**Kick-off: handling robot for timber prefabrication cells**

Builders of transportable timber cells need one machine that lifts panels and beams, turns them and sets them down on a positioner. People do this today with a crane. We will develop a floor-mounted six-axis industrial robot with a vacuum gripper, and expect to make 300 a year.

**Work**
- Payload at the tool flange is 500 kg, tool included. Its centre of mass lies up to 250 mm ahead of the flange and 300 mm off the flange axis.
- Reach from the first axis to the wrist centre is at least 2.5 m, with no dead sector round the base.
- The three main axes reach at least 65 deg/s and the wrist axes at least 75 deg/s.
- The robot returns to a taught point within 0.2 mm.
- The gripper takes 33 mm spruce veneer panels, about 2 m across and up to 60 kg, and single beams up to 120 mm thick.

**Limits and interfaces**
- The cell is moved by truck. Robot, gripper and everything mounted on them may weigh 3,100 kg together.
- The cell's frame has eight M24 anchors on a 1,004 mm circle. They stand in four pairs, centred on the diagonals, 18 degrees apart within a pair.
- Customers also fit their own tools, so the tool flange follows ISO 9409-1-200.
- The cell supplies three-phase 400 V and air at 6 bar. The control cabinet is a separate project.

**Conditions**
- The air carries wood dust, and the cell is washed down with spray. Electrical equipment is to meet IP65.
- If power fails, the arm must stay where it is and the panel must stay on the gripper.
- ISO 10218-1 applies. A main axis that overruns its travel must be stopped even if the controller has failed.
- Cells stand far from our workshop. Hoses and cables that wear must be replaceable on site without taking a joint apart.

The designer's answer:

**1. What the load asks of each axis**

The payload's centre lies √(540² + 300²) = 618 mm from the wrist centre, with the flange 290 mm out. I choose 1,300 mm from shoulder to elbow and 1,025 mm on to the wrist, 55 mm below the elbow. With the shoulder 500 mm off the first axis, the reach is 2,826 mm.

I estimate the link arm at 380 kg, the arm with its motors at 400 kg and the wrist at 215 kg. At full level reach, the payload loads the shoulder with 4.9 kN × 2.94 m = 14.4 kN m. The machine's own weight adds about 12, which makes 26.4 kN m.

**2. Balancing the shoulder**

An 8 kW motor through 300:1 gives 50 N m × 300 × 0.85 = 12.75 kN m continuously. That is less than half of 26.4, so the shoulder needs help.

- A counterweight giving the same help at 1 m would weigh 1.7 t and break the mass limit.
- A cylinder pulling against nitrogen weighs about 80 kg. An 85 mm piston with a 40 mm rod has 4,418 mm² on the rod side and pulls 103 kN at 232 bar.

With the link level, the cylinder pulls about 97 kN at a lever of 172 mm, or 16.7 kN m. The motor keeps about 10. The worst case is the arm folded back over a nearly upright link, where the cylinder pulls with the load. The drive then holds between 11 and 12 kN m.

**3. Motors and reducers**

Cycloidal reducers carry each joint on their own main bearings; A5 has a ball bearing in the other cheek as well. Two motor sizes serve six axes.

| Axis | Must hold, kN m | Continuous / peak, kN m | Top speed, deg/s |
|---|---|---|---|
| A1 | no weight | 9.0 / 22.5 | 90 |
| A2 | 11 to 12 | 12.75 / 27.5 | 80 |
| A3 | 10.1 | 11.6 / 28.9 | 75 |
| A4 | 3.1 | 3.7 / 9.25 | 90 |
| A5 | 3.1 | 3.8 / 9.5 | 83 |
| A6 | 1.5 | 2.15 / 5.4 | 130 |

At full reach A1 turns about 9,300 kg m². Its peak torque brings that to 90 deg/s in about 0.65 s.

Pilots centre the reducers, and screws carry the torque by friction. At four joint faces dowels take the rest at peak: what exceeds 8 and 7 kN m at the A4 and A5 carriers, and about 9 and 5 at the A5 and A6 cases. The sixteen M16 screws in the A2 carrier hold 37 kN m against 27.5 at peak.

**4. A link on one side, and an aluminium arm**

A link on both sides of the arm would need two more bearings and would stand in the arm's way as it folds. I put the link on one side. The load then hangs about 390 mm beside it and twists it with 11 kN × 0.39 m = 4.3 kN m. A payload 300 mm to the side adds 1.5. In the shank's closed section, with 19 mm walls round 0.06 m², these 5.8 kN m make under 3 N/mm² of shear, which ductile iron takes easily.

Base, column, link arm, fork and swivel housing are ductile iron. The arm is aluminium A356. With the same walls in iron, a casting of roughly 120 kg would gain 200 kg at 1.4 m from the shoulder. That is 2.7 kN m, nearly all that A2 has to spare at full reach.

**5. Wrist motors behind the elbow**

Motors in the wrist would need cables across it. They would also add about 0.9 kN m at the elbow, where only 1.5 is spare. I stack the three motors behind the elbow, where their 63 kg helps to balance the arm.

They drive three shafts, one inside another: a 60 mm tube, a 40 mm tube and a 25 mm bar. Bevel gears and toothed belts in the fork's cheeks carry A5 and A6 onward. In return, the wrist axes are coupled and the controller must correct for it.

**6. More than a full turn at the base**

A1 turns 185 degrees each way.

- **Cables.** A coil round the axis would rub on itself at every turn. I let the harness twist along the axis instead, through a guide tube of 90 mm bore. It is free from 115 mm above the floor to a clamp at 1,162 mm: 185 / 1.047 = 177 degrees per metre. Thick multicore cable would not bear that, so each motor's power runs in thin single cores. The twist that these, the other cables and the air hoses may bear must be confirmed by their makers.
- **Stop.** A fixed stop blocks part of the circle. Here a dog under the column tips a lever over against one of two buffers, a degree beyond the range.

A2, A3 and A5 have plain buffers.

**7. Air, vacuum and signals to the gripper**

The vacuum pump stands on the column, so its 64 kg loads neither shoulder nor payload. The suction hose climbs the outside of the link arm in hinged rings and crosses to the gripper in a free arch.

The gripper's bus cable and two air hoses share one conduit, looped round a sheave above the arm. The sheave slides 480 mm and pays out 960 mm of conduit. Two springs draw it back with 16 to 42 N at the conduit.

**8. Gripper**

Two foam-faced bars have 0.13 m² of open slots. At only 0.2 bar of vacuum they pull 2.6 kN, against 0.6 kN for a 60 kg panel. Held upright, the panel needs a friction of 0.6 / 2.6 = 0.23 at the foam, and more in motion or when held off its centre. What the foam gives is still to be measured. Two parallel grippers open to 144 mm for beams.

**How the pieces are made at 300 a year**

- **Large housings:** sand casting. It gives hollow walls, ribs and bosses in one piece, and 300 a year pays for patterns. The link arm has 5 mm of stock on its joint faces and in its seats.
- **Brackets, junction and tail boxes, drum and retractor housing:** laser-cut, folded or rolled sheet, which needs no dies. Bends have an inside radius of one thickness.
- **Shafts, pins, cylinder tube, piston and rod:** turned or ground from bar and tube.
- **Motor plate and adapter plate:** milled from tooling plate.
- **Bought:** motors with brake and resolver, reducers, bearings, seals, belts, bevel gears, accumulators, pump, vacuum bars, valves and connectors.

**Order of assembly**

1. Fit the guide tube, gauge post and A1 stop to the base. Lower the column on with its reducer.
2. Fit the A1 motor and the harness post.
3. Bolt on the link arm with its reducer, then the A2 motor.
4. Hang the arm on the link and fit the A3 motor.
5. Fit the A4 shaft and reducer, then the fork with its two inner shafts, the swivel housing, belts and covers.
6. Fit the gears behind the elbow, the motor plate and three motors.
7. Pin on the counterbalance.
8. Add the connector panel, brackets, retractor, pump and gripper. Lay the harness and close the drum.
9. Fill the oil rooms and master each axis.

**Check against the brief**

The model that follows still lacks four changes named here: the sealed junction box, the stronger A2 brake, the panel catches and the stronger overrun stops. All four hold up its release.

- **Payload 500 kg:** the drives hold it in every position worked out, but A2 with only 6% in hand, on estimated masses. Its sum must be redone with the real weights, and with the cylinder's gas at its warmest, before release. The tilting capacity of the reducer bearings and the fatigue life of the castings are to be tested.
- **Reach and full circle:** met, with 2,826 mm and 370 degrees before the overrun absorbers take their share.
- **Speed:** geared for 75 to 90 deg/s on the main axes and 83 to 130 on the wrist. To be tested under full load, and with wrist axes moving together.
- **0.2 mm:** to be tested.
- **Panels and beams:** the jaws clear a 120 mm beam. The builders must name its weight before the grip force can be worked out, and whether the jaws stay shut without air or current must be settled too. Grip on rough veneer and at panel edges is to be tested.
- **Mass:** met as drawn. The budget is 2,605 kg. Piece-by-piece estimates come to about 2,760, which leaves 340 under the limit of 3,100. The four changes must fit into that, and their weight is still to be added up.
- **Anchors and tool flange:** met, with eight 25 mm holes on 1,004 mm, 9 degrees either side of the diagonals, and a flange with 250 mm rim, 125 mm recess and eleven M12 on 200 mm.
- **Supply:** met; the pump runs on three-phase 400 V and the beam grippers on air at 6 bar.
- **IP65:** missed at the junction box, which is open to the drum and at its folded corners. The corners must be welded, and a cover with sealed entries for the cores must close the box; whether they all fit through is to be worked out. The resolver electronics have a closed box with a sealed cable entry, still to be tested. Motors, pump and valves are bought to IP65. The vacuum switch and the connectors have no class named yet and must be ordered to it.
- **Power failure:** met for the arm while the cylinder keeps its gas, missed for the panel once the vacuum has leaked away. The A2 brake holds 85 N m × 300 = 25.5 kN m against 12. If the cylinder loses its gas at full reach, the load is 26.4, so only friction makes up the rest. The A2 motor therefore needs a brake well above 26,400 / 300 = 88 N m, but below the 37,000 / 300 = 123 at which the A2 carrier's screws slip. The margin to either side is still to be settled, and the motor may grow longer. A non-return valve keeps the vacuum; for how long is to be tested. As it leaks away in the end, spring-closed catches must hold the panel too; they make the gripper heavier, and a trial must show how they reach the edges of different panels and clear the positioner.
- **Overrun:** not met yet, and to be tested. At full speed and reach A1 carries about 11.5 kJ, probably more than one buffer absorbs. Shock absorbers sized for this energy and the motor's push must take the place of A1's buffers, with dog, lever and stop plate made to bear the blow; A2 and A3 need the same sum. A1 can give up no more than five degrees each way, or the circle is no longer full; whether the absorbers find room in that must be drawn first. Lever, dog and absorber must be replaced after such a hit. The rest of ISO 10218-1 isn't shown: its stop functions lie with the cabinet, and a way to move the axes without drive power must be worked out.
- **Replacement on site:** met for the suction hose. The cables in the conduits run unbroken from the base, and drawing them out through it is to be tried.

Other weak spots:
- The moving conduits bend tightly and are wearing parts. Their bends must be checked against the maker's least radius before release.
- They follow each axis through its range, but not every combination. Those that strain them must be found and barred in the controller.
- The gripper meets the forearm before A5 reaches its ends, so the cell's software must limit the wrist.

design.py (build123d, millimetres) builds the pieces and their assembly, and ends with product, the parts list, where each made piece names the folder of its shop programs. Its other words: bodies: what moves as one, the first standing still; joins: how the copies of a body hold; joints: a tree, each at 0 in the pose drawn; stops: copies that meet at the end of a range; loops: pins that close a linkage; couples: gears, screws, belts and cables; followers: pushed along until they touch; springs: their two ends; order: each copy with the way it comes from, and how far; show: about six seconds of the product at work; stands: false if it is held, hung or bolted down; mounted: what a wall, door or bench holds; pushed: stays until it is moved on; yearly: how many are made in a year; spec: the ratings, loads, sizes and flows of such a product; drives: what moves each axis; tools: tool points with their payload; harnesses: wires and cables with their ends, holds and runs, cut to length. Part 1 of 5:

FILE: design.py
"""Six-axis industrial robot for 500 kg, with counterbalance, dress pack and vacuum gripper."""
import math
from bisect import bisect
from collections import defaultdict, namedtuple
from functools import cache
from itertools import accumulate

from build123d import *


X, Y, Z = Vector(1, 0, 0), Vector(0, 1, 0), Vector(0, 0, 1)


def frame(at, z, x=None):
    """A place whose z axis points along z."""
    z = Vector(z)
    return Plane(origin=at, z_dir=z, x_dir=x or (X if abs(z.X) < 1e-9 else Z.cross(z))).location


# ---------------------------------------------------------------- axes and pose
SHOULDER_X, SHOULDER_Z, LINK_L, ARM_L, DROP, HAND_L = 500, 1045, 1300, 1025, -55, 290
POSE = dict(A1=-80, A2=-53.5, A3=58.5, A4=0, A5=85, A6=-27)
RANGE = dict(A1=(-185, 185), A2=(-130, 20), A3=(-100, 144), A4=(-350, 350), A5=(-120, 120), A6=(-350, 350))
SPEED = dict(A1=90, A2=80, A3=75, A4=90, A5=83, A6=130)
MASTERED = dict(A2=-90, A3=90)  # the other axes are mastered at 0
OVERRUN = 1  # degrees from the end of a range to its buffer

BASE = Rot(0, 0, -POSE["A1"])
COLUMN = Location()
LINK = Pos(SHOULDER_X, 0, SHOULDER_Z) * Rot(0, POSE["A2"], 0)
ARM = LINK * Pos(LINK_L, 0, 0) * Rot(0, POSE["A3"], 0)
FORK = ARM * Pos(ARM_L, 0, DROP) * Rot(POSE["A4"], 0, 0)
SWIVEL = FORK * Rot(0, POSE["A5"], 0)
FLANGE = SWIVEL * Rot(POSE["A6"], 0, 0) * frame((HAND_L, 0, 0), -X, Z)
TOOL = FLANGE * Rot(0, 0, -90)  # the gripper is clocked so that its hoses lie unwound at the middle of A6's range

PLAY, EASY, TIGHT, SNUG = 0.06, 0.2, 0.04, 0.012  # on a diameter: slip fit, large milled pilot, shrink fit of a hub, fit of a ball bearing
LEAD, PILOT, SPOT_FACE, OIL_WAY = 1, 5, 2, 10  # lead-in, depth of a pilot and of a spot face, bore of an oil way
BUFFER_D, BUFFER_H = 50, 50
FEELER, GAUGE_GAP = 20, 22  # from a mastering cartridge's seat to the tip of its sprung pin at rest, and to the face that it feels
PITCH = {3: 0.5, 4: 0.7, 5: 0.8, 6: 1, 8: 1.25, 10: 1.5, 12: 1.75, 16: 2, 20: 2.5}
CLEAR = {3: 3.4, 4: 4.5, 5: 5.5, 6: 6.6, 8: 9, 10: 11, 12: 13.5, 16: 17.5, 20: 22}
HEAD = {3: 5.5, 4: 7, 5: 8.5, 6: 10, 8: 13, 10: 16, 12: 18, 16: 24, 20: 30}
SOCKET = {3: 2.5, 4: 3, 5: 4, 6: 5, 8: 6, 10: 8, 12: 10, 16: 14, 20: 17}


# ---------------------------------------------------------------- sketches and features
def polar(r, angle):
    return r * math.cos(math.radians(angle)), r * math.sin(math.radians(angle))


def circle_of(r, count, start=0.5):
    """Evenly spaced points; start is in pitches."""
    return [polar(r, (k + start) * 360 / count) for k in range(count)]


def corners(w, h, x=0, y=0):
    return [(x + i * w / 2, y + j * h / 2) for i, j in ((-1, -1), (1, -1), (1, 1), (-1, 1))]


def point(place, *p):
    return (place * Pos(*p)).position


def way(place, v):
    return point(place, v) - place.position


def outline(points):
    """A face through corners (x, y), or (x, y, radius) where they are rounded."""
    p, stops, edges = [Vector(*q[:2]) for q in points], [], []
    for k, q in enumerate(points):
        a, b = (p[k - 1] - p[k]).normalized(), (p[(k + 1) % len(p)] - p[k]).normalized()
        if len(q) > 2 and q[2]:
            half = math.acos(a.dot(b)) / 2
            back = q[2] / math.tan(half)
            stops.append([p[k] + a * back, p[k] + (a + b).normalized() * (q[2] / math.sin(half) - q[2]), p[k] + b * back])
        else:
            stops.append([p[k]])
    for here, following in zip(stops, stops[1:] + stops[:1]):
        if len(here) == 3:
            edges.append(Edge.make_three_point_arc(*here))
        if (here[-1] - following[0]).length > 1e-6:
            edges.append(Edge.make_line(here[-1], following[0]))
    return Face(Wire(edges))


def oblong(w, h, r=0, x=0, y=0):
    return outline([(*c, r) for c in corners(w, h, x, y)])


def disc(d, x=0, y=0):
    return Pos(x, y) * Face(Wire.make_circle(d / 2))


def hexagon(flats):
    return outline(circle_of(flats / math.sqrt(3), 6, 0))


def hull(*circles):
    """The face that a band round circles (x, y, r), given anticlockwise, encloses."""
    pairs = list(zip(circles, circles[1:] + circles[:1]))
    leave = [math.degrees(math.atan2(b[1] - a[1], b[0] - a[0]) - math.acos((a[2] - b[2]) / math.dist(a[:2], b[:2]))) for a, b in pairs]
    edges = []
    for k, (a, b) in enumerate(pairs):
        span = (leave[k] - leave[k - 1]) % 360
        arc = [Vector(*a[:2]) + polar(a[2], leave[k] - span * f) for f in (1, 0.5, 0)]
        edges += [Edge.make_three_point_arc(*arc), Edge.make_line(arc[2], Vector(*b[:2]) + polar(b[2], leave[k]))]
    return Face(Wire(edges))


def half_section(points):
    """The sketch of a round piece from corners (r, z), to be revolved about Z."""
    return Plane.XZ * outline(points)


def turned(points, at=Location()):
    return at * Rot(0, 0, 200) * Solid.revolve(half_section(points), 360, Axis.Z)


def ring(inner, outer, z0, z1, c=0):
    """Corners (r, z) of a ring or bar between two diameters, with chamfers c."""
    a, b = inner / 2, outer / 2
    if not c:
        return [(a, z0), (b, z0), (b, z1), (a, z1)]
    bore = [(a + c, z1), (a, z1 - c), (a, z0 + c), (a + c, z0)] if inner else [(0, z1), (0, z0)]
    return [(b - c, z0), (b, z0 + c), (b, z1 - c), (b - c, z1), *bore]


def slab(sketch, z0, z1, at=Location(), low=0, high=0):
    """A sketch extruded from z0 to z1, its lower and upper edges rounded."""
    solid = Solid.extrude(Pos(0, 0, z0) * sketch, Z * (z1 - z0))
    for radius, end in ((low, 0), (high, -1)):
        if radius:
            solid = solid.fillet(radius, solid.faces().sort_by(Axis.Z)[end].edges())
    return at * solid


def across(sketch, y0, y1, near=0, far=0):
    """A sketch in (x, z) extruded from y0 to y1, the edges at y0 and y1 rounded."""
    return slab(sketch, -y1, -y0, Plane.XZ.location, far, near)


def block(x0, x1, y0, y1, z0, z1):
    return Solid.make_box(x1 - x0, y1 - y0, z1 - z0, Plane((x0, y0, z0)))


def cut(*solids):
    add(list(solids), mode=Mode.SUBTRACT)


def contour(x, y0, y1, z0, z1, above, below, spans=16):
    """A superellipse across X, drafted from the parting z = 0. Powers: 2 is an ellipse, 8 nearly square."""
    y, half, edges = (y0 + y1) / 2, (y1 - y0) / 2, []
    for high, power in ((z1, above), (z0, below)):
        lean = min(math.tan(math.radians(1.5)) * abs(high), 0.6 * half)
        turns = [k * math.pi / 400 for k in range(401)]
        rise = [math.sin(t) ** (2 / power) if 0 < k < 400 else 0 for k, t in enumerate(turns)]
        wide = [math.copysign(abs(math.cos(t)) ** (2 / power), math.cos(t)) for t in turns]
        fine = [Vector(x, y + (half - lean * r) * w, high * r) for w, r in zip(wide, rise)]
        run = [0, *accumulate((b - a).length for a, b in zip(fine, fine[1:]))]
        spots = [(bisect(run, run[-1] * k / spans) - 1, run[-1] * k / spans) for k in range(1, spans)]
        points = [fine[i] + (fine[i + 1] - fine[i]) * ((s - run[i]) / (run[i + 1] - run[i])) for i, s in spots]
        ways = [Vector(0, -lean, side * high).normalized() * (run[-1] / spans) for side in (1, -1)]
        edges.append(Edge.make_spline([fine[0], *points, fine[-1]], ways, parameters=list(range(spans + 1)), scale=False))
    return Wire(edges)


def lofted(rows, at=Plane.XY, count=18):
    """A smooth body through rows (x, y0, y1, z0, z1, power above, power below), lofted at even steps."""
    steps = [math.hypot(b[0] - a[0], max(abs(v - u) for u, v in zip(a[1:5], b[1:5]))) for a, b in zip(rows, rows[1:])]
    rates = [[(v - u) / h for u, v in zip(a, b)] for a, b, h in zip(rows, rows[1:], steps)]
    slopes = [rates[0], *([2 * p * q / (p + q) if p * q > 0 else 0 for p, q in zip(a, b)] for a, b in zip(rates, rates[1:])), rates[-1]]
    wires = []
    for i in range(count):
        s, k = i * sum(steps) / (count - 1), 0
        while k < len(steps) - 1 and s > steps[k]:
            s, k = s - steps[k], k + 1
        t, h = s / steps[k], steps[k]
        row = [(1 - t) ** 2 * ((1 + 2 * t) * a + t * h * p) + t * t * ((3 - 2 * t) * b + (t - 1) * h * q)
               for a, b, p, q in zip(rows[k], rows[k + 1], slopes[k], slopes[k + 1])]
        wires.append(at * contour(*row))
    return Solid.make_loft(wires)


def core(rows, at, sides=36):
    """A sand core through such rows, with flat sides set 1.5 to 6 mm inwards from touching each section."""
    rims, normals = [], [(0.7 * c * math.sqrt(abs(c)), s) for c, s in circle_of(1, sides)]
    for x, y0, y1, z0, z1, above, below in rows:
        planes = []
        for c, s in normals:
            high, dual = (z1, above / (above - 1)) if s > 0 else (z0, below / (below - 1))
            planes.append((c, s, c * (y0 + y1) / 2 + (abs(c * (y1 - y0) / 2) ** dual + (s * high) ** dual) ** (1 / dual) - 3 * math.hypot(2 * c, s / 2)))
        rims.append([at.from_local_coords((x, (h * t - k * s) / (c * t - d * s), (c * k - d * h) / (c * t - d * s)))
                     for (c, s, h), (d, t, k) in zip(planes, planes[1:] + planes[:1])])
    walls = [(a[k - 1], a[k], b[k], b[k - 1]) for a, b in zip(rims, rims[1:]) for k in range(sides)]
    return Solid(Shell([Face(Wire.make_polygon(rim)) for rim in (rims[0][::-1], *walls, rims[-1])]))


# A drilled hole; thread and full (its length) are 0 in a plain one; flat: it has a flat floor.
Drilled = namedtuple("Drilled", "at along d depth thread full pitch flat", defaults=(0, 0, 0, False))
# A machined round seat with a lead-in: at is the middle of its mouth, inner the diameter at which its floor ends.
Seat = namedtuple("Seat", "at along d depth inner", defaults=(None,))


def tapped(at, along, thread, full, pitch=None):
    pitch = pitch or PITCH[thread]
    return Drilled(Vector(at), Vector(along), round(thread - pitch + 0.01, 1), full + 3 * pitch, thread, full, pitch)


def through(holes, wall):
    """Tapped holes that run right through a wall."""
    return [h._replace(full=wall + 2 * h.pitch, depth=wall + 4 * h.pitch) for h in holes]


def boss(at, depth=25):
    """A cast boss under a screwed-in fitting."""
    return turned([(0, -depth), (14 + depth / 5, -depth), (14, 0), (0, 0)], at)


def socket(at, thread=10, pitch=None, depth=15):
    return tapped(at.position, -way(at, Z), thread, depth, pitch)


class Slotted(Drilled):
    """A dowel's hole in a reducer, drawn out 1 mm along the radius: the pin clocks the reducer, and the pilot alone centres it."""


def drill(holes):
    tools = [slab(hull((-0.5, 0, h.d / 2), (0.5, 0, h.d / 2)), -0.5, h.depth, frame(h.at, h.along, (h.at.X, h.at.Y, 0))) for h in holes if isinstance(h, Slotted)]
    for h in (h for h in holes if not isinstance(h, Slotted)):
        mouth = [(h.thread / 2, -0.5), (h.thread / 2, h.full), (h.d / 2, h.full)] if h.thread else [(h.d / 2, -0.5)]
        tip = h.depth + (0 if h.flat else 0.3 * h.d)
        tools.append(turned([(0, -0.5), *mouth, (h.d / 2, h.depth), (0, tip)], frame(h.at, h.along)))
    cut(*tools)


def bore(*seats):
    for s in seats:
        r = s.d / 2
        cut(turned([(0, -0.5), (r + LEAD + 0.5, -0.5), (r, LEAD), (r, s.depth), (0, s.depth)], frame(s.at, s.along)))


def seen_from(place, holes):
    """Holes of a link's frame, in the frame of the piece at that place."""
    return [h._replace(at=point(place.inverse(), h.at), along=way(place.inverse(), h.along)) for h in holes]


class Screws:
    """A pattern of ISO 4762 screws, class 12.9, set with thread lock: their heads bear on the plane "on", and they pass through "grip"."""

    def __init__(self, size, length, grip, on, spots):
        self.size, self.length, self.grip, self.out = size, length, grip, way(on, Z)
        self.places = [on * Pos(*spot) for spot in spots]
        self.clear = [Drilled(p.position, -self.out, CLEAR[size], grip + 0.5) for p in self.places]
        self.taps = [tapped(point(p, 0, 0, -grip), -self.out, size, length - grip + 2 * PITCH[size]) for p in self.places]

    def sunk(self, depth):
        return [Drilled(h.at + self.out * depth, h.along, HEAD[self.size] + 2, depth, flat=True) for h in self.clear] + self.clear


class Dowels:
    """ISO 2338 pins across the joint face "on": pressed into the piece under it, a slip fit in the one above."""

    def __init__(self, d, on, spots):
        self.d, self.length, self.out = d, round(2.5 * d), way(on, Z)
        self.places = [on * Pos(*spot) for spot in spots]
        self.reamed = [Drilled(p.position, -self.out, d, self.length / 2 + 1) for p in self.places]
        self.slip = [Slotted(p.position, self.out, d + PLAY / 2, self.length / 2 + 1) for p in self.places]
        self.clear = [Drilled(p.position, self.out, d + 0.5, self.length / 2 + 1) for p in self.places]


def oil_port(at, depth):
    """The thread of a screw plug, and its passage to the oil."""
    return [socket(at, 14, 1.5), Drilled(at.position, -way(at, Z), OIL_WAY, depth)]


def gauge_hole(at):
    return socket(at, depth=FEELER + 2)


def notch(gauge, place):
    """The dimple that a mastering cartridge feels, in the frame of the other link, which stands at place when it is mastered."""
    return seen_from(place, [Drilled(point(gauge, 0, 0, -FEELER - 1), -way(gauge, Z), 6, 2)])[0]


def buffer_seat(on, r, angle, side):
    """Where a buffer stands whose face lies on the radius at that angle; it looks anticlockwise if side is 1."""
    return on * Rot(0, 0, angle) * frame((r, -side * BUFFER_H, 0), Y * side)


def buffer_hole(at):
    return socket(at, 12, depth=20)


def sector(inner, outer, start, end):
    """A face between two radii and two angles."""
    arcs = [Edge.make_three_point_arc(*(polar(r, a) for a in (start, (start + end) / 2, end))) for r in (inner, outer)]
    face = Face(Wire([*arcs, *(Edge.make_line(polar(inner, a), polar(outer, a)) for a in (start, end))]))
    return face if face.normal_at().Z > 0 else -face


# ---------------------------------------------------------------- drives: sizes and places
# Servomotors with IEC 60072 faces FF215 and FF165: z = 0 on the flange, the shaft along +z, the sockets on +x.
# The wrist motors have a maker's special shaft of 25; full-length keys, under 50 MPa at peak
Motor = namedtuple("Motor", "square length pilot circle screw flange shaft shaft_l kg name")
BIG = Motor(192, 380, 180, 215, 12, 18, 38, 80, 44, "AC servomotor 8 kW, 4000 rpm, 50 N m at rest, 108 peak, with 24 V brake of 85 N m and resolver, IP65")
SMALL = Motor(160, 245, 130, 165, 10, 14, 25, 50, 21, "AC servomotor 4.5 kW, 3000 rpm, 22 N m at rest, 55 peak, with 24 V brake of 48 N m and resolver, IP65")
MODULE, A1_TEETH, WRIST_TEETH = 3, (26, 86), (48, 64)
A1_CENTRES, STACK = MODULE * sum(A1_TEETH) / 2, MODULE * sum(WRIST_TEETH) / 2
DECK_Z, WALL_Y, PAD_Y, ARM_REAR, PLATE_T = 700, -15, 165, -325, 20
MOTORS = dict(A1=(BIG, frame((0, A1_CENTRES, DECK_Z), -Z, -X)),
              A2=(BIG, frame((SHOULDER_X, WALL_Y, SHOULDER_Z), -Y, -X)),
              A3=(BIG, frame((0, PAD_Y, 0), -Y, -X)),
              A4=(SMALL, frame((ARM_REAR - PLATE_T, 0, DROP + STACK), X, Y)),
              A5=(SMALL, frame((ARM_REAR - PLATE_T, 0, DROP - STACK), X, Y)),
              A6=(SMALL, frame((ARM_REAR - PLATE_T, 0, DROP), X, Y)))


def motor_screws(m, at=Location()):
    return Screws(m.screw, 40 if m is BIG else 30, m.flange, at * frame((0, 0, -m.flange), -Z), circle_of(m.circle / 2, 4))


MOTOR_SCREWS = {axis: motor_screws(*MOTORS[axis]) for axis in MOTORS}

# Cycloidal reducers: z = 0 on the carrier's face, the case's flange from z0 to z1, rated N m at 15 rpm
# Joint faces of gear rooms and covers are closed with liquid gasket, which is not drawn
Reducer = namedtuple("Reducer", "carrier body flange z0 z1 length hollow ratio rated kg at")
REDUCERS = dict(
    A1=Reducer(420, 490, 570, 170, 215, 222, 150, 80, 9000, 205, frame((0, 0, 385), Z)),
    A2=Reducer(400, 450, 566, 28, 68, 200, 64, 300, 15000, 220, frame((SHOULDER_X, -60, SHOULDER_Z), -Y)),
    A3=Reducer(316, 360, 430, 80, 115, 205, 56, 315, 11000, 152, frame((0, -285, 0), Y)),
    A4=Reducer(224, 252, 296, 22, 40, 105, 84, 150, 3700, 37, frame((670, 0, DROP), -X, Z)),
    A5=Reducer(210, 240, 284, 85, 105, 105, 44, 161, 3700, 35, frame((0, 55, 0), Y)),
    A6=Reducer(180, 208, 250, 27, 47, 88, 44, 138, 2400, 23, frame((267, 0, 0), -X, Z)))
R1, R2, R3, R4, R5, R6 = REDUCERS.values()

# ---------------------------------------------------------------- base
FOOT_R, FOOT_T, DRUM_R, DRUM_T, DRUM_Z = 525, 45, 450, 3, (170, 592)
BAND_R, BAND_Z, BASE_TOP, BASE_UNDER, GUIDE_D, GUIDE_FOOT = DRUM_R - DRUM_T, (165, 205), 390, 345, 110, 100
BASE_OUTSIDE = [(FOOT_R, 0), (FOOT_R - 2, FOOT_T, 8), (478, FOOT_T, 5), (452, BAND_Z[0]), (BAND_R, BAND_Z[0]), (BAND_R - 0.6, BAND_Z[1]),
                (262, BAND_Z[1] + 6, 30), (232, BASE_TOP)]
BASE_INSIDE = [(200, BASE_UNDER, 6), (236, 180, 45), (420, 175, 20), (452, 0)]  # the deck carries the neck's tilt out to the skirt
HARNESS_WAY = disc(130, -350)  # through the deck
ANCHORS = [polar(502, a + s) for a in (45, 135, 225, 315) for s in (-9, 9)]  # for M24
PANEL_X, PANEL_W, PANEL_T, PANEL_Z = -480, 580, 4, (130, 440)
BASE_SCREWS = Screws(16, 70, 40 - SPOT_FACE, frame((0, 0, BASE_UNDER + SPOT_FACE), -Z), circle_of(175, 12))
A1_CARRIER_DOWELS, A1_DRAIN = Dowels(16, R1.at, [(175, 0)]), frame((0, 110, BASE_UNDER), -Z)
DRUM_HALF, DRUM_STEP = 139, 60  # degrees that a half spans, and between its screws
DRUM_TURNS = [side * (DRUM_HALF / 2 + 0.1) for side in (1, -1)]
DRUM_SCREWS = [Screws(8, 16, DRUM_T, Rot(0, 0, mid + k * DRUM_STEP) * frame((DRUM_R, 0, 187), X), [(0, 0)]) for mid in DRUM_TURNS for k in (-1, 0, 1)]
PANEL_SCREWS = Screws(8, 20, PANEL_T, frame((PANEL_X, 0, 168), -X, Y), corners(300, 44))
BASE_SEATS = [Seat((0, 0, BASE_TOP), -Z, R1.carrier + EASY, PILOT, GUIDE_FOOT), Seat((0, 0, BASE_TOP - PILOT), -Z, GUIDE_FOOT, 41)]
BASE_CLAMP, BASE_EARTHS = frame((-275, 0, 240), -X, Z), [Pos(-370, 125, 216), Pos(-370, -125, 216), Pos(*polar(500, 200), FOOT_T)]
# A1 turns more than once round, so its stop is a lever that the column's dog tips over against one of two buffers
A1_STOP_ANGLE, DOG_R, DOG_D, DOG_FOOT, STOP_PLATE_T, LEVER_Z, LEVER_W = -30, 320, 50, 545, 30, 310, 60
DOG_END = (polar(DOG_R, RANGE["A1"][1] + OVERRUN - 180)[1] + DOG_D / 2, DOG_FOOT - LEVER_Z)  # its leading edge at the stop, from the lever's pin
LEVER_TILT = round(math.degrees(math.atan2(*DOG_END) + math.asin(LEVER_W / 2 / math.hypot(*DOG_END))))
STOP_PLATE_AT = Rot(0, 0, A1_STOP_ANGLE) * frame((DOG_R - STOP_PLATE_T / 2, 0, LEVER_Z), X, Y)
STOP_PLATE_SCREWS = Screws(20, 60, STOP_PLATE_T, STOP_PLATE_AT * Pos(0, 0, STOP_PLATE_T), corners(200, 90))
GAUGE_POST_AT, GAUGE_POST_L = Pos(*polar(432, 120), 212), 388
BASE_HOLES = [*BASE_SCREWS.sunk(SPOT_FACE), *(socket(at) for at in [BASE_CLAMP, *BASE_EARTHS]), *PANEL_SCREWS.taps, *(s.taps[0] for s in DRUM_SCREWS),
              *STOP_PLATE_SCREWS.taps, *oil_port(A1_DRAIN, 41), socket(GAUGE_POST_AT, 12, depth=20),
              *(Drilled(Vector(*p, FOOT_T + 1), -Z, 46, SPOT_FACE + 1, flat=True) for p in ANCHORS),
              *(Drilled(Vector(*p, FOOT_T - SPOT_FACE), -Z, 25, FOOT_T) for p in ANCHORS),
              *(Drilled(Vector(0, y, FOOT_T), -Z, 20, FOOT_T + 1) for y in (-502, 502))]
BASE_DRAINS = [Drilled(Vector(*p, 210), -Z, 8, 38) for p in circle_of(350, 4)]  # they also hold it on the mill


@cache
def base_skin():
    with BuildPart() as skin:
        revolve(half_section([(0, 0), *BASE_OUTSIDE, (0, BASE_TOP)]), Axis.Z)
        add([slab(oblong(44, 70, 10, y), 0, 100, frame((PANEL_X + PANEL_T, 0, 168), X, Y)) for y in (-150, 150)])
        add([boss(BASE_CLAMP, 45), *(boss(at) for at in BASE_EARTHS[:2]), slab(disc(26), -12, 0, GAUGE_POST_AT)])
        add([slab(oblong(42, 184, 10, x, -24), -110, 0, STOP_PLATE_AT) for x in (-100, 100)])  # ribs under the stop plate
    return skin.part


@cache
def base_room():
    with BuildPart() as room:
        revolve(half_section([(0, BASE_UNDER), *BASE_INSIDE, (450, -40), (0, -40)]), Axis.Z)
        for angle in (45, 135, 225, 315):  # windows over the anchors
            add(slab(oblong(190, 56, 24), 400, 540, Rot(0, 0, angle) * frame((0, 0, 92), X, Y)))
        add(slab(HARNESS_WAY, 150, 218))
    return room.part


def make_base():
    with BuildPart() as base:
        add(base_skin())
        cut(base_room())
        bore(*BASE_SEATS)
        drill(BASE_HOLES + BASE_DRAINS + A1_CARRIER_DOWELS.reamed)
    return base.part


# Stop plate and lever: y runs up from the pin. The lever is a fork astride the plate, and rests on either buffer.
LEVER_Y, LEVER_CROTCH, LEVER_SLOT, CROTCH_R, EAR_X = (-25, 288), 190, STOP_PLATE_T + 1.5, 9, LEVER_W / 2 + BUFFER_H
LEVER_AT = STOP_PLATE_AT * Pos(0, 0, STOP_PLATE_T / 2) * Rot(0, 0, -LEVER_TILT)
A1_BUFFERS = [Rot(0, 0, -side * LEVER_TILT) * frame((side * EAR_X, 220, STOP_PLATE_T / 2), X * -side) for side in (1, -1)]
STOP_EAR = [(150, 100, 30), (EAR_X + 50, 246, 10), (EAR_X, 246, 0), (EAR_X, 165, 15)]
STOP_HALF = [(130, -75, 15), *((*tuple(point(Rot(0, 0, -LEVER_TILT), x, y))[:2], r) for x, y, r in STOP_EAR)]
STOP_PLATE = outline(STOP_HALF + [(-x, y, r) for x, y, r in STOP_HALF[::-1]])
STOP_PLATE_HOLES = [*seen_from(STOP_PLATE_AT, STOP_PLATE_SCREWS.clear), Drilled(Z * STOP_PLATE_T, -Z, 16.5, STOP_PLATE_T + 1), *(buffer_hole(at) for at in A1_BUFFERS)]
LEVER_HOLE = Drilled(Z * LEVER_W / 2, -Z, 16, LEVER_W + 2)


def make_stop_plate():
    with BuildPart() as plate:
        extrude(STOP_PLATE, STOP_PLATE_T, Z)
        drill(STOP_PLATE_HOLES)
    return plate.part


def make_stop_lever():
    with BuildPart() as lever:
        extrude(oblong(LEVER_W, LEVER_Y[1] - LEVER_Y[0], 0, 0, sum(LEVER_Y) / 2), LEVER_W / 2, both=True)
        extrude(Plane.YZ * oblong(2 * LEVER_CROTCH, LEVER_SLOT, CROTCH_R), LEVER_W, both=True, mode=Mode.SUBTRACT)
        drill([LEVER_HOLE])
    return lever.part


# The A1 mastering cartridge feels the dimple in this post's top
POST_RELIEF, POST_NOTCH = (-4, 0, 4.7), Drilled(Vector(0, 0, GAUGE_POST_L), -Z, 6, 1)
GAUGE_POST = [(0, -16), (5, -16), (6, -15), (6, POST_RELIEF[0]), (POST_RELIEF[2], POST_RELIEF[0]), (POST_RELIEF[2], 0), (12.5, 0),
              (12.5, GAUGE_POST_L - 3), (9.5, GAUGE_POST_L), (0, GAUGE_POST_L)]


def make_gauge_post():
    with BuildPart() as post:
        revolve(half_section(GAUGE_POST), Axis.Z)
        drill([POST_NOTCH])
    return post.part


# ---------------------------------------------------------------- rotating column
UPRIGHT = Plane((0, 0, 0), x_dir=Z, z_dir=Y)  # rows: z, x0, x1, y0, y1
COLUMN_Z, SKIRT_Z, RIM_Y, RIM_R, POCKET_R = 600, 604, -125, 302, 176
COLUMN_ROWS = [(612, -420, 420, -420, 420, 2, 2), (650, -402, 432, -378, 398, 2, 2.1), (730, -405, 566, -318, 378, 2.1, 2.6),
               (830, -425, 722, -292, 368, 2.2, 3), (890, -418, 770, -275, 364, 2.2, 3.1), (935, -300, 792, -255, 362, 2.3, 3.2),
               (1000, -160, 808, -220, 358, 2.4, 3.3), (1100, 0, 806, -165, 344, 2.5, 3.3), (1200, 150, 770, -135, 308, 2.5, 3.1),
               (1280, 268, 704, -112, 245, 2.4, 2.8), (1330, 365, 624, -88, 160, 2.2, 2.4), (1353, 452, 545, -42, 66, 2, 2)]
COLUMN_ROOM = [(626, -394, 402, -380, 392, 2, 2), (660, -386, 420, -348, 378, 2, 2.1), (735, -390, 544, -298, 362, 2.1, 2.6),
               (825, -400, 688, -276, 352, 2.2, 3), (875, -385, 738, -262, 349, 2.2, 3.1), (920, -290, 766, -244, 346, 2.3, 3.2),
               (990, -145, 790, -206, 342, 2.4, 3.3), (1090, 14, 790, -152, 329, 2.5, 3.3), (1190, 162, 756, -120, 295, 2.5, 3.1),
               (1268, 276, 692, -98, 234, 2.4, 2.8), (1316, 372, 614, -74, 150, 2.2, 2.4)]
SHOULDER = frame((SHOULDER_X, 0, SHOULDER_Z), Y)
# The near flank is hollowed for the counterbalance, from the tail's web to the link arm's hub: rows (x, y of its wall, z of its floor)
FLANK = [(-345, -430, 790), (-280, -335, 735), (-180, -250, 700), (-40, -182, 694), (110, -138, 700), (250, RIM_Y + 3, 704), (420, RIM_Y + 3, 704)]
# Ridges on the far flank, from the A2 motor's pocket and from the tail to the skirt: crest (x, y, z), the angle that it faces, and half width
RIDGES = [[(335, 312, 1150, 100, 110), (140, 388, 925, 90, 150), (-50, 396, 720, 100, 165), (-110, 388, 626, 105, 150)],
          [(-372, 172, 835, 140, 60), (-306, 278, 745, 133, 100), (-232, 330, 626, 125, 120)]]
RIM = [(0, RIM_Y), (RIM_R - 3, RIM_Y, 4), (RIM_R, -12), (RIM_R - 40, 20), (0, 20)]
A2_POCKET = [(0, WALL_Y - 3), (268, WALL_Y - 3), (276, WALL_Y + 5), (276, 10), (POCKET_R, 120), (POCKET_R + 3, 430), (0, 430)]
MOTOR_PAD_R, SEAL_PAD_R, WALL_R = 117, 70, 164
TAIL_X, TAIL_Z, BALANCE_Y, EYE_GAP, PIN_D = -390, 840, -430, 70, 60
TAIL_FACE, KEEPER_Y = BALANCE_Y + EYE_GAP / 2, -270
# The link arm's two buffers meet the faces of one lug on the column, between these angles.
SWING_R, A2_STOP_R, A2_STOP_Y, A2_LUG = 352, 318, (-187, -131), (200, 218)
A2_WEDGE = [(A2_STOP_R - BUFFER_D / 2, RIM_Y + 12), (A2_STOP_R - BUFFER_D / 2, A2_STOP_Y[0], 4), (SWING_R + 10, A2_STOP_Y[0], 120), (530, -150), (530, RIM_Y + 12)]
DOG_AT, DOG_Z = Pos(*polar(DOG_R, A1_STOP_ANGLE + 180), SKIRT_Z), (DOG_FOOT - SKIRT_Z, 56)
DOG, DOG_SCREW = ring(0, DOG_D - PLAY, *DOG_Z, 2), Screws(12, 120, 100, frame((0, 0, DOG_Z[1] - 100), -Z), [(0, 0)])
DOG_HOLES = DOG_SCREW.sunk(DOG_Z[1] - DOG_Z[0] - DOG_SCREW.grip)
A1_CASE_DOWELS = Dowels(16, frame((0, 0, COLUMN_Z), -Z), [(-266, 0)])
A1_CASE_SCREWS = Screws(16, 70, R1.z1 - R1.z0, R1.at * frame((0, 0, R1.z0), -Z), circle_of(266, 16))
A2_CARRIER_SCREWS = Screws(16, 70, 45, SHOULDER * Pos(0, 0, WALL_Y), circle_of(150, 16))
SHELF_Y, SHELF_Z, SHEET, STOUT = 454, 770, 3, 8
TAIL_BOX_AT = Pos(-495, 0, 700) * Rot(0, 11, 0) * frame((0, 0, 0), X, Y)
TAIL_BOX_SCREWS = Screws(8, 20, SHEET, TAIL_BOX_AT * frame((0, 0, 0), -Z), corners(28, 70))
SHELF_SCREWS = Screws(12, 25, STOUT, frame((40, SHELF_Y + STOUT, 695), Y), corners(220, 44))
POST_SCREWS, POST_H = Screws(8, 20, STOUT, Pos(0, 0, STOUT), [(-16, 32), (16, 32)]), 465  # the post holds the harness at the top of A1's twisting length
DECK_POST_AT, STAY_AT = frame((-87, 0, DECK_Z - 3), Z, Y), frame((124, -SHELF_Y, 628), -Y)
COLUMN_GAUGES = [GAUGE_POST_AT * Pos(0, 0, GAUGE_POST_L + GAUGE_GAP), Pos(SHOULDER_X, -102, SHOULDER_Z + R2.flange / 2 + GAUGE_GAP)]  # A1 and A2
A1_OIL, A2_OIL = Pos(105, 0, DECK_Z - 3), [SHOULDER * Pos(0, y, WALL_Y) for y in (-150, 150)]
COLUMN_SEATS = [Seat((0, 0, COLUMN_Z), Z, R1.body + EASY, 9), Seat((0, 0, DECK_Z), -Z, 130, 12, 120),
                Seat((0, A1_CENTRES, DECK_Z), -Z, BIG.pilot, 6, 104), Seat((SHOULDER_X, -60 - PILOT, SHOULDER_Z), Y, R2.carrier, PILOT, 240),
                Seat((SHOULDER_X, WALL_Y, SHOULDER_Z), -Y, BIG.pilot, 6, 160), Seat((TAIL_X, TAIL_FACE, TAIL_Z), Y, PIN_D, 90, 40),
                Seat(DOG_AT.position, Z, DOG_D, DOG_Z[1])]
COLUMN_HOLES = [*A1_CASE_SCREWS.taps, *A2_CARRIER_SCREWS.clear, *MOTOR_SCREWS["A1"].taps, *MOTOR_SCREWS["A2"].taps,
                *TAIL_BOX_SCREWS.taps, *SHELF_SCREWS.taps, *(gauge_hole(at) for at in COLUMN_GAUGES), socket(A1_OIL, 14, 1.5, 30),
                *(h for at in A2_OIL for h in oil_port(at, 46)), *seen_from(DOG_AT.inverse(), DOG_SCREW.taps),
                *(h for at in (DECK_POST_AT, STAY_AT) for h in seen_from(at.inverse(), POST_SCREWS.taps))]
COLUMN_REAMED = A1_CASE_DOWELS.reamed
SKIRT_HOLES = [Drilled(Vector(*polar(436, a), SKIRT_Z), Z, 8, 18) for a in (60, 90, 110, 130, 240, 255, 270, 300)]  # to hold it on the mill
WALL_HOLES = [Drilled(point(SHOULDER, x, y, -60), Y, 8, 40) for x, y in circle_of(60, 12)]  # to hold it on the mill


def flank(wall=0):
    """What the near flank's hollow takes from the skin, or from the room inside."""
    return lofted([(x - wall, -900, y + wall, floor - wall - 1000, 500, 7, 7) for x, y, floor in FLANK], Plane.XY.offset(1000), 10)


def ridge(crest):
    """A rib with a rounded crest, whose feet lie in the wall."""
    return Solid.make_loft([Pos(*p) * Rot(0, 0, a) * outline([(0, 0, 30), (-70, half), (-70, -half)]).outer_wire() for *p, a, half in crest])


@cache
def column_skin():
    with BuildPart() as skin:
        add(lofted(COLUMN_ROWS, UPRIGHT, 26))
        add(across(hull((TAIL_X + 8, TAIL_Z - 8, 70), (-175, 745, 95), (-170, 850, 68)), -345, 110, near=40, far=40))  # web of the tail
        cut(flank(), turned([(0, RIM_Y + 6), (SWING_R, RIM_Y + 6, 30), (SWING_R + 70, -420), (0, -420)], SHOULDER))  # room for the link arm's hub
        add([ridge(crest) for crest in RIDGES])
        add(turned(RIM, SHOULDER))
        revolve(half_section([(0, COLUMN_Z), (290, COLUMN_Z), (290, SKIRT_Z), (DRUM_R + 2, SKIRT_Z, 2), (DRUM_R + 2, 614, 5), (395, 628), (0, 628)]), Axis.Z)
        add(turned([(0, TAIL_FACE), (55, TAIL_FACE), (58, TAIL_FACE + 14), (74, TAIL_FACE + 26, 6), (80, 0), (76, 170, 18), (0, 170)], frame((TAIL_X, 0, TAIL_Z), Y)))
        add(slab(oblong(64, 44, 12, 0, 26), -115, 0, STAY_AT))
        add([boss(COLUMN_GAUGES[0], 9), slab(oblong(70, 64, 10, 0, 14), -30, 0, COLUMN_GAUGES[1])])
        add(slab(oblong(52, 100, 14), SHEET, 115, TAIL_BOX_AT))
        add([across(oblong(40, 80, 16, x, 695), 340, SHELF_Y) for x in (-70, 150)])
        gusset = [(0, 0), (*polar(SWING_R + 20, A2_LUG[0]), 40), polar(560, A2_LUG[1])]
        add(turned(A2_WEDGE, SHOULDER) & across(Pos(SHOULDER_X, SHOULDER_Z) * outline(gusset), -200, -100))
    return skin.part


@cache
def column_room():
    """The hollow with both motor pockets and the cable window."""
    with BuildPart() as room:
        add(core(COLUMN_ROOM, UPRIGHT))
        cut(turned([(0, WALL_Y - 3), (290, WALL_Y - 3), (SWING_R - 28, -72), (SWING_R + 20, -110), (SWING_R + 92, -420), (0, -420)], SHOULDER))
        add(turned(A2_POCKET, SHOULDER))
        cut(turned(ring(0, 2 * WALL_R, -40, WALL_Y), SHOULDER))
        add(slab(hull((0, 160, 146), (-125, 55, 148), (0, 0, 84)), 800, 1400))
        add(slab(oblong(180, 104, 40), 250, 470, Rot(0, 0, 207) * frame((0, 0, 692), X, Y)))
        add(across(hull((-335, 815, 54), (-175, 745, 76), (-170, 845, 54)), -326, -120, near=24))
        cut(flank(20))
        add(across(Pos(SHOULDER_X, SHOULDER_Z) * hull((*polar(346, 209), 30), (*polar(410, 212), 16)), -158, -70, near=12))  # inside the A2 lug
        cut(across(disc(140, TAIL_X, TAIL_Z), -400, 200))
        cut(turned([(0, 600), (300, 600), (292, 638), (284, 645), (0, 645)]))
        cut(slab(disc(DOG_D + 44), 0, DOG_Z[1] + 40, DOG_AT, high=10))
        cut(slab(hull((0, 0, 160), (0, A1_CENTRES, MOTOR_PAD_R + 6)), 620, DECK_Z - 3))  # A1 gear case
        cut(slab(disc(2 * MOTOR_PAD_R, 0, A1_CENTRES), 690, DECK_Z), slab(disc(2 * SEAL_PAD_R), 690, DECK_Z))
    return room.part


@cache
def column_recesses():
    """The gear case from below, the A2 reducer's recess and the tail's bore."""
    with BuildPart() as recesses:
        add(slab(hull((0, 0, 140), (70, 182, 42), (0, 197, 40), (-70, 182, 42)), 590, 672, high=5))
        add(slab(disc(204, 0, A1_CENTRES), 622, 662))
        add(turned(ring(0, R1.body - 4, 570, COLUMN_Z + 12)))
        add([slab(disc(120), 660, DECK_Z + 5), slab(disc(104, 0, A1_CENTRES), 660, DECK_Z + 5)])
        add(turned([(0, -135), (288, -135), (286, -64), (284, -62), (215, -62), (215, -60 - PILOT), (120, -60 - PILOT), (118, -54),
                    (50, -54), (50, WALL_Y - 12), (79, WALL_Y - 12), (80, 0), (0, 0)], SHOULDER))
        add(turned([(0, TAIL_FACE - 30), (20, TAIL_FACE - 30), (20, KEEPER_Y), (52, KEEPER_Y), (54, 260), (0, 260)], frame((TAIL_X, 0, TAIL_Z), Y)))
    return recesses.part


def make_column():
    with BuildPart() as column:
        add(column_skin())
        cut(column_room())
        cut(column_recesses())
        bore(*COLUMN_SEATS)
        drill(COLUMN_HOLES + COLUMN_REAMED + SKIRT_HOLES + WALL_HOLES)
    return column.part


def make_dog():
    with BuildPart() as dog:
        revolve(half_section(DOG), Axis.Z)
        drill(DOG_HOLES)
    return dog.part


# ---------------------------------------------------------------- link arm
HUB_Y, HUB_FACE, HUB_R, HEAD_Y, HEAD_FLOOR, RECESS_R = -128, -340, 288, -280, -325, 160
LINK_STOCK = 5  # machining stock on its joint faces and in its seats
HUB_BOWL = [(0, -HUB_Y), (HUB_R, -HUB_Y), (HUB_R - 4, 300, 62), (150, -HUB_FACE, 300), (0, -HUB_FACE)]
HUB_ROOM = [(0, 100), (R2.body / 2 - LINK_STOCK, 100), (R2.body / 2 - LINK_STOCK, 149), (R2.body / 2 + 4, 149), (R2.body / 2 + 4, 172), (264, 182, 12), (262, 282, 44), (146, 318, 280), (0, 318)]
LINK_ROWS = [(-130, -330, -190, -228, 100, 4, 4), (-30, -470, -176, -276, 200, 4.5, 4.5), (120, -500, -172, -282, 230, 4.5, 4.5), (260, -502, -180, -256, 206, 4, 4),
             (420, -502, -222, -220, 184, 4, 4), (620, -502, -258, -192, 172, 4, 4), (900, -502, -284, -178, 166, 4, 4),
             (1090, -492, -290, -182, 174, 4, 4), (1220, -465, -288, -187, 184, 4, 4), (1310, -435, -288, -186, 186, 4, 4)]
LINK_ROOM = [(10, -462, -215, -256, 176, 4, 4), (120, -480, -196, -260, 190, 4, 4), (260, -482, -202, -235, 184, 4, 4),
             (420, -483, -242, -200, 164, 4, 4), (620, -483, -277, -173, 153, 4, 4), (900, -483, -303, -159, 147, 4, 4),
             (1090, -472, -322, -160, 152, 4, 4), (1200, -448, -332, -160, 156, 4, 4)]
# The shank stands on the bowl in an arch: ellipses about (ARCH_X, ARCH_Z), given as (-y, half length). The inner conduit enters under it.
ARCH_X, ARCH_Z, ARCH_SPAN, ARCH = -150, -110, (-300, 225), [(240, 40), (275, 95), (340, 160), (420, 182), (480, 200), (512, 245)]
CABLE_WAY = oblong(187, 160, 26, -31, 398)
LUG_X, LUG_Z, LUG_Y, LUG_LEAN = -30, 175, (-515, -300), 14
LUG_ROWS = [(-92, -490, -300, -10, 10, 4, 4), (-85, -507, -300, -35, 35, 5, 5), (-68, -514, -300, -62, 62, 7, 7), (-40, *LUG_Y, -83, 83, 9, 9), (0, *LUG_Y, -92, 92, 10, 10),
            (55, *LUG_Y, -116, 86, 10, 10), (130, -512, -300, -160, 84, 9, 7), (300, -502, -305, -175, 99, 6, 3), (420, -490, -315, -150, 109, 4.5, 2.5),
            (560, -456, -340, -90, 112, 3, 2.5)]
HUB, HEAD_AT = frame((0, 0, 0), -Y), frame((LINK_L, 0, 0), -Y)
HUB_SCREWS = Screws(16, 60, R2.z1 - R2.z0, frame((0, HUB_Y + R2.z1 - R2.z0, 0), Y), circle_of(268, 20))  # from behind the reducer's flange
HEAD_SCREWS = Screws(16, 70, HEAD_Y - PILOT - HEAD_FLOOR, HEAD_AT * Pos(0, 0, -HEAD_FLOOR),
                     [polar(135, a + s) for a in range(30, 390, 60) for s in (-15, 0, 15)])
LUG_CAP = frame((LUG_X, LUG_Y[0], LUG_Z), -Y)
LUG_SCREWS = Screws(8, 20, 5, LUG_CAP * Pos(0, 0, -7), circle_of(48, 3, 0.75))
A2_BUFFERS = [buffer_seat(HUB * Pos(0, 0, -sum(A2_STOP_Y) / 2), A2_STOP_R, face + end - side * OVERRUN, side) for face, end, side in zip(A2_LUG, RANGE["A2"], (1, -1))]
# Two ears on the head carry the A3 buffers, whose faces lie at these angles; the one behind the shank also carries the A3 mastering cartridge.
A3_STOP_R, A3_STOPS, EAR_D, EAR_BACK = 244, (-55, -155), 54, 28
A3_BUFFERS = [buffer_seat(HEAD_AT * Pos(0, 0, 228), A3_STOP_R, angle, side) for angle, side in zip(A3_STOPS, (1, -1))]
A3_GAUGE, EAR_PLUG = HEAD_AT * Rot(0, 0, A3_STOPS[1] + 18) * frame((R3.flange / 2 + GAUGE_GAP, 0, 186), X), frame((22, -505, 266), -Y)
A3_OIL = [HEAD_AT * Pos(*polar(135, a), -HEAD_FLOOR) for a in (60, 240)]
A3_CARRIER_DOWELS = Dowels(16, frame((LINK_L, HEAD_Y - PILOT, 0), Y), [(135, 0)])
LINK_REAMED = A3_CARRIER_DOWELS.reamed
LINK_CLAMPS = [frame((x, -512, 0), -Y) for x in (240, 992)]
LINK_CLAMP_SCREWS = [Screws(8, 20, 8, at * Pos(0, 0, 8), [(0, -62), (0, 48)]) for at in LINK_CLAMPS]
LINK_RINGS = [frame((42, HUB_FACE - 3, 10), -Y), frame((LINK_L - 102, HEAD_FLOOR, 0), -Y)]  # clamps of the inner conduit
LINK_SEATS = [Seat((0, HUB_Y, 0), -Y, R2.body, 22), Seat((LINK_L, HEAD_Y, 0), -Y, R3.carrier, PILOT, 140),
              Seat((LINK_L, HEAD_FLOOR, 0), Y, 150, 41), Seat((LUG_X, LUG_Y[0], LUG_Z), Y, 122, 12, 50),
              Seat((LUG_X, LUG_Y[0] + 12, LUG_Z), Y, PIN_D, 164)]

LINK_HOLES = [*HUB_SCREWS.taps, *HEAD_SCREWS.clear, *LUG_SCREWS.taps, *(h for s in LINK_CLAMP_SCREWS for h in s.taps),
              *(socket(at, depth=11) for at in LINK_RINGS), *(buffer_hole(at) for at in A2_BUFFERS + A3_BUFFERS), gauge_hole(A3_GAUGE),
              socket(EAR_PLUG, 14, 1.5), *(h for at in A3_OIL for h in oil_port(at, 41))]


def arch(wall=0):
    """What the arch takes from the shank, or from its hollow."""
    rows = [(y - 0.7 * wall, ARCH_X - half - wall, ARCH_X + half + wall, ARCH_SPAN[0] - wall, ARCH_SPAN[1] + wall, 2, 2) for y, half in ARCH]
    return lofted(rows, Plane((0, 0, ARCH_Z), x_dir=-Y, z_dir=Z), 9)


def buffer_ear(at, tip, root, y0, y1, near):
    """A buffer's round seat, and the web that carries it: circles (outward, behind the seat, r)."""
    circles = [(*tuple(point(at, out, 0, -behind))[::2], r) for out, behind, r in (tip, root)]
    return [turned(ring(0, BUFFER_D, -tip[1], 0), at), across(hull(*circles), y0, y1, near, 5)]


@cache
def link_skin():
    with BuildPart() as skin:
        add(lofted(LINK_ROWS, count=20))
        cut(arch())
        add(turned([(0, -HEAD_Y), (188, -HEAD_Y), (196, -HEAD_Y + 10), (192, 480), (0, 480)], HEAD_AT))
        cut(slab(outline([(950, -530), (1110, -487, 500), (1330, -425, 500), (1520, -350), (1520, -530)]), -300, 300))  # slope of the head
        add(turned(HUB_BOWL, HUB))
        add(lofted(LUG_ROWS, Plane(Pos(LUG_X, 0, LUG_Z) * Rot(0, LUG_LEAN, 0)), 30))
        add(across(hull((EAR_PLUG.position.X, EAR_PLUG.position.Z, 24), (0, 200, 40)), EAR_PLUG.position.Y, -479, near=5))  # lifting ear
        add(across(hull((*polar(308, -130), 10), (*polar(245, -130), 44)), -268, -238, near=5, far=5))  # lashing lug
        for at in A2_BUFFERS:
            add(buffer_ear(at, (-4, 42, 27), (-84, 92, 44), A2_STOP_Y[0] - 12, A2_STOP_Y[1], 9))
        for at in A3_BUFFERS:
            add(buffer_ear(at, (0, EAR_BACK, EAR_D / 2 + 1), (-92, 6, 52), HEAD_Y - 46, HEAD_Y - 8, 10))
            add(across(disc(EAR_D, *tuple(point(at, 0, 0, -EAR_BACK))[::2]), HEAD_Y - 12, -198, far=8))
        add(A3_GAUGE * block(-14, 14, -11, 19, -16, 0))
        for at in LINK_CLAMPS:
            add(slab(oblong(40, 150, 12, 0, -7), -28, 0, at))
    return skin.part


@cache
def link_room():
    with BuildPart() as room:
        add(lofted(LINK_ROOM))
        cut(arch(22))
        add(across(outline([(50, 100), (290, 100), (290, 152, 20), (50, 222, 45)]), -484, -352, near=18, far=18))
        add(slab(CABLE_WAY, -40, 150, frame((0, 0, 0), X, Z)))
        cut(turned([(0, 100), (HUB_R - 3, 100), (HUB_R - 3, 303, 62), (150, -HUB_FACE + 3, 300), (0, -HUB_FACE + 3)], HUB))
        cut(across(outline([(-140, 80), (56, 80, 85), (56, 300), (-140, 300)]), -530, -300))
        add(turned([(0, -HEAD_Y - 30), (70, -HEAD_Y - 30), (70, -HEAD_FLOOR), (150, -HEAD_FLOOR), (150, -HEAD_FLOOR - 3),
                    (RECESS_R, -HEAD_FLOOR - 3, 3), (RECESS_R + 10, 520), (0, 520)], HEAD_AT))
        add(turned(HUB_ROOM, HUB))
        slot = outline([(-160, 60), (LUG_X + 40, 60), (LUG_X + 40, LUG_Z - 72), (LUG_X + 72, LUG_Z - 40, 30), (LUG_X + 72, LUG_Z + 40, 30),
                        (LUG_X + 152, 330), (-160, 330)])
        add(across(slot, BALANCE_Y - EYE_GAP / 2 - 1.5, BALANCE_Y + EYE_GAP / 2 + 1))
    return room.part


def make_link_arm():
    with BuildPart() as link:
        add(link_skin())
        cut(link_room())
        bore(*LINK_SEATS)
        drill(LINK_HOLES + LINK_REAMED)
    return link.part


# ---------------------------------------------------------------- arm
ARM_NOSE, ARM_SIDE, BULKHEAD, WRIST_D = 560, -170, -195, 300
RIBS_X, RIB_Y, RIB_Z = (-290, -170), 98, 232
ARM_ROWS = [(ARM_REAR, -322, 212, -126, 126, 14, 14), (-190, -316, 212, -130, 130, 10, 10), (-40, -258, 204, -140, 148, 4, 3.2),
            (100, -219, 180, -146, 156, 3, 2.3), (250, -207, 142, -150, 157, 2.5, 2.1), (400, -205, 112, -151, 152, 2.2, 2.1),
            (ARM_NOSE, -205, 95, -150, 150, 2.03, 2.03)]  # x, z0, z1, -y1, -y0
ARM_ROOM = [(BULKHEAD + 26, -288, 188, -114, 108, 6, 6), (-40, -234, 184, -124, 106, 4, 3.2), (100, -199, 160, -130, 114, 3.2, 2.4),
            (250, -188, 122, -132, 125, 2.6, 2.1), (400, -186, 92, -131, 130, 2.2, 2.1),
            (480, -183, 76, -127, 127, 2.1, 2.1), (520, -172, 62, -117, 117, 2, 2), (600, -170, 60, -115, 115, 2, 2)]
ELBOW, LINE = frame((0, 0, 0), -Y), frame((0, 0, DROP), X, Y)
# A steel sector under four of the reducer's screws meets the link arm's buffers
A3_RING, A3_FLANGE, SECTOR_T = circle_of(200, 16), ELBOW * Pos(0, 0, R3.z1 - R3.z0 - ARM_SIDE), 40
A3_CASE_SCREWS = Screws(16, 70, R3.z1 - R3.z0, A3_FLANGE, A3_RING[:2] + A3_RING[6:])
SECTOR_SCREWS = Screws(16, 110, R3.z1 - R3.z0 + SECTOR_T, A3_FLANGE * Pos(0, 0, SECTOR_T), A3_RING[2:6])
A3_CASE_DOWELS, NOSE_DOWELS = Dowels(16, ELBOW * Pos(0, 0, -ARM_SIDE), [(-200, 0)]), Dowels(8, LINE * Pos(0, 0, ARM_NOSE), [(137, 0)])
RETAINER_AT, RETAINER_T = LINE * frame((0, 0, BULKHEAD), -Z), 3
RETAINER_SCREWS = Screws(5, 16, RETAINER_T, RETAINER_AT * Pos(0, 0, RETAINER_T), corners(82, 82) + corners(72, 2 * STACK))
A4_CASE_SCREWS = Screws(10, 110, 88, R4.at * frame((0, 0, R4.z0), -Z), circle_of(137, 16))
PLATE_AT = LINE * Pos(0, 0, ARM_REAR - PLATE_T)
PLATE_SCREWS = Screws(8, 30, 11, PLATE_AT * frame((0, 0, 9), -Z), [(x, y) for x in (-106, 106) for y in (-220, -110, 110, 220)])
RAIL_SCREWS = [Screws(10, 25, 5, frame((0, s * (RIB_Y + 5), RIB_Z), Y * s), [(x, 0) for x in RIBS_X]) for s in (1, -1)]
ARM_CLAMPS = [frame((150, 150, 120), Y), frame((-170, 146, 150), Y)]
ARM_OIL, ARM_WEEP = [frame((-240, 0, -326), -Z), frame((-250, 134, -10), Y)], LINE * Rot(0, 0, 241) * frame((155, 0, 505), X)
ARM_SOCKETS = [LINE * Rot(0, 0, a) * frame((153, 0, 392), X) for a in (225, 238)]  # for the user's fittings
BRACKET_X, BRACKET_Z = 425, 150
BRACKET_SCREWS = Screws(8, 20, 4, Pos(BRACKET_X, 0, BRACKET_Z + 4), [(-50, 10), (50, 10)])
WINDOW = Seat((270, 160, DROP), -Y, 80, 45)
# The bulkhead holds the gear case's oil: the pinions' seats are blind, and a shaft seal lies beyond the A4 shaft's bearing
BULKHEAD_SEAL, SEAL_SEAT, SEAL_BOSS, BLIND_DEPTH = (60, 80, 8), 12, (104, 16), 18
TUBE_SEAT, PINION_SEATS = Seat((BULKHEAD, 0, DROP), X, 95, 18, BULKHEAD_SEAL[1]), [Seat((BULKHEAD, 0, DROP + s * STACK), X, 52, 15, 42) for s in (1, -1)]
BULKHEAD_SEAT = Seat((BULKHEAD + TUBE_SEAT.depth, 0, DROP), X, BULKHEAD_SEAL[1], SEAL_SEAT, 72)
ARM_SEATS = [Seat((0, ARM_SIDE, 0), Y, R3.body, 17), Seat((0, PAD_Y, 0), -Y, BIG.pilot, 6, 104), WINDOW, Seat((ARM_NOSE, 0, DROP), -X, 250, 8, 226),
             TUBE_SEAT, *PINION_SEATS, BULKHEAD_SEAT]
ARM_HOLES = [*A3_CASE_SCREWS.taps, *A4_CASE_SCREWS.taps, *MOTOR_SCREWS["A3"].taps, *PLATE_SCREWS.taps, *BRACKET_SCREWS.taps,
             *(h for s in [*RAIL_SCREWS, SECTOR_SCREWS, RETAINER_SCREWS] for h in s.taps), *(socket(at) for at in ARM_CLAMPS),
             *(socket(at, 12, depth=26) for at in ARM_SOCKETS), *(h for at in [*ARM_OIL, ARM_WEEP] for h in oil_port(at, 40))]
ARM_REAMED = A3_CASE_DOWELS.reamed + NOSE_DOWELS.reamed


@cache
def arm_skin():
    with BuildPart() as skin:
        add(lofted(ARM_ROWS, Plane.XZ))
        add(turned([(0, 25), (185, 25), (222, 85, 60), (220, -ARM_SIDE), (0, -ARM_SIDE)], ELBOW))
        extrude(Plane.XZ.offset(-PAD_Y) * oblong(204, 204, 24), 75, -Y, taper=-3)
        add(turned([(0, 0), (52, 0), (56, 40), (0, 40)], frame(WINDOW.at, -Y)))
        for x in RIBS_X:
            add(across(hull((x, RIB_Z, 16), (x, 195, 24)), -RIB_Y, RIB_Y))
        add(across(hull((-228, 262, 16), (-228, 185, 32)), -126, -108, near=6))  # lifting lug
        add([boss(at, 85) for at in ARM_CLAMPS] + [boss(at) for at in [*ARM_OIL, ARM_WEEP]])
        add(slab(oblong(130, 40, 14, BRACKET_X, 5), 80, BRACKET_Z))
    return skin.part
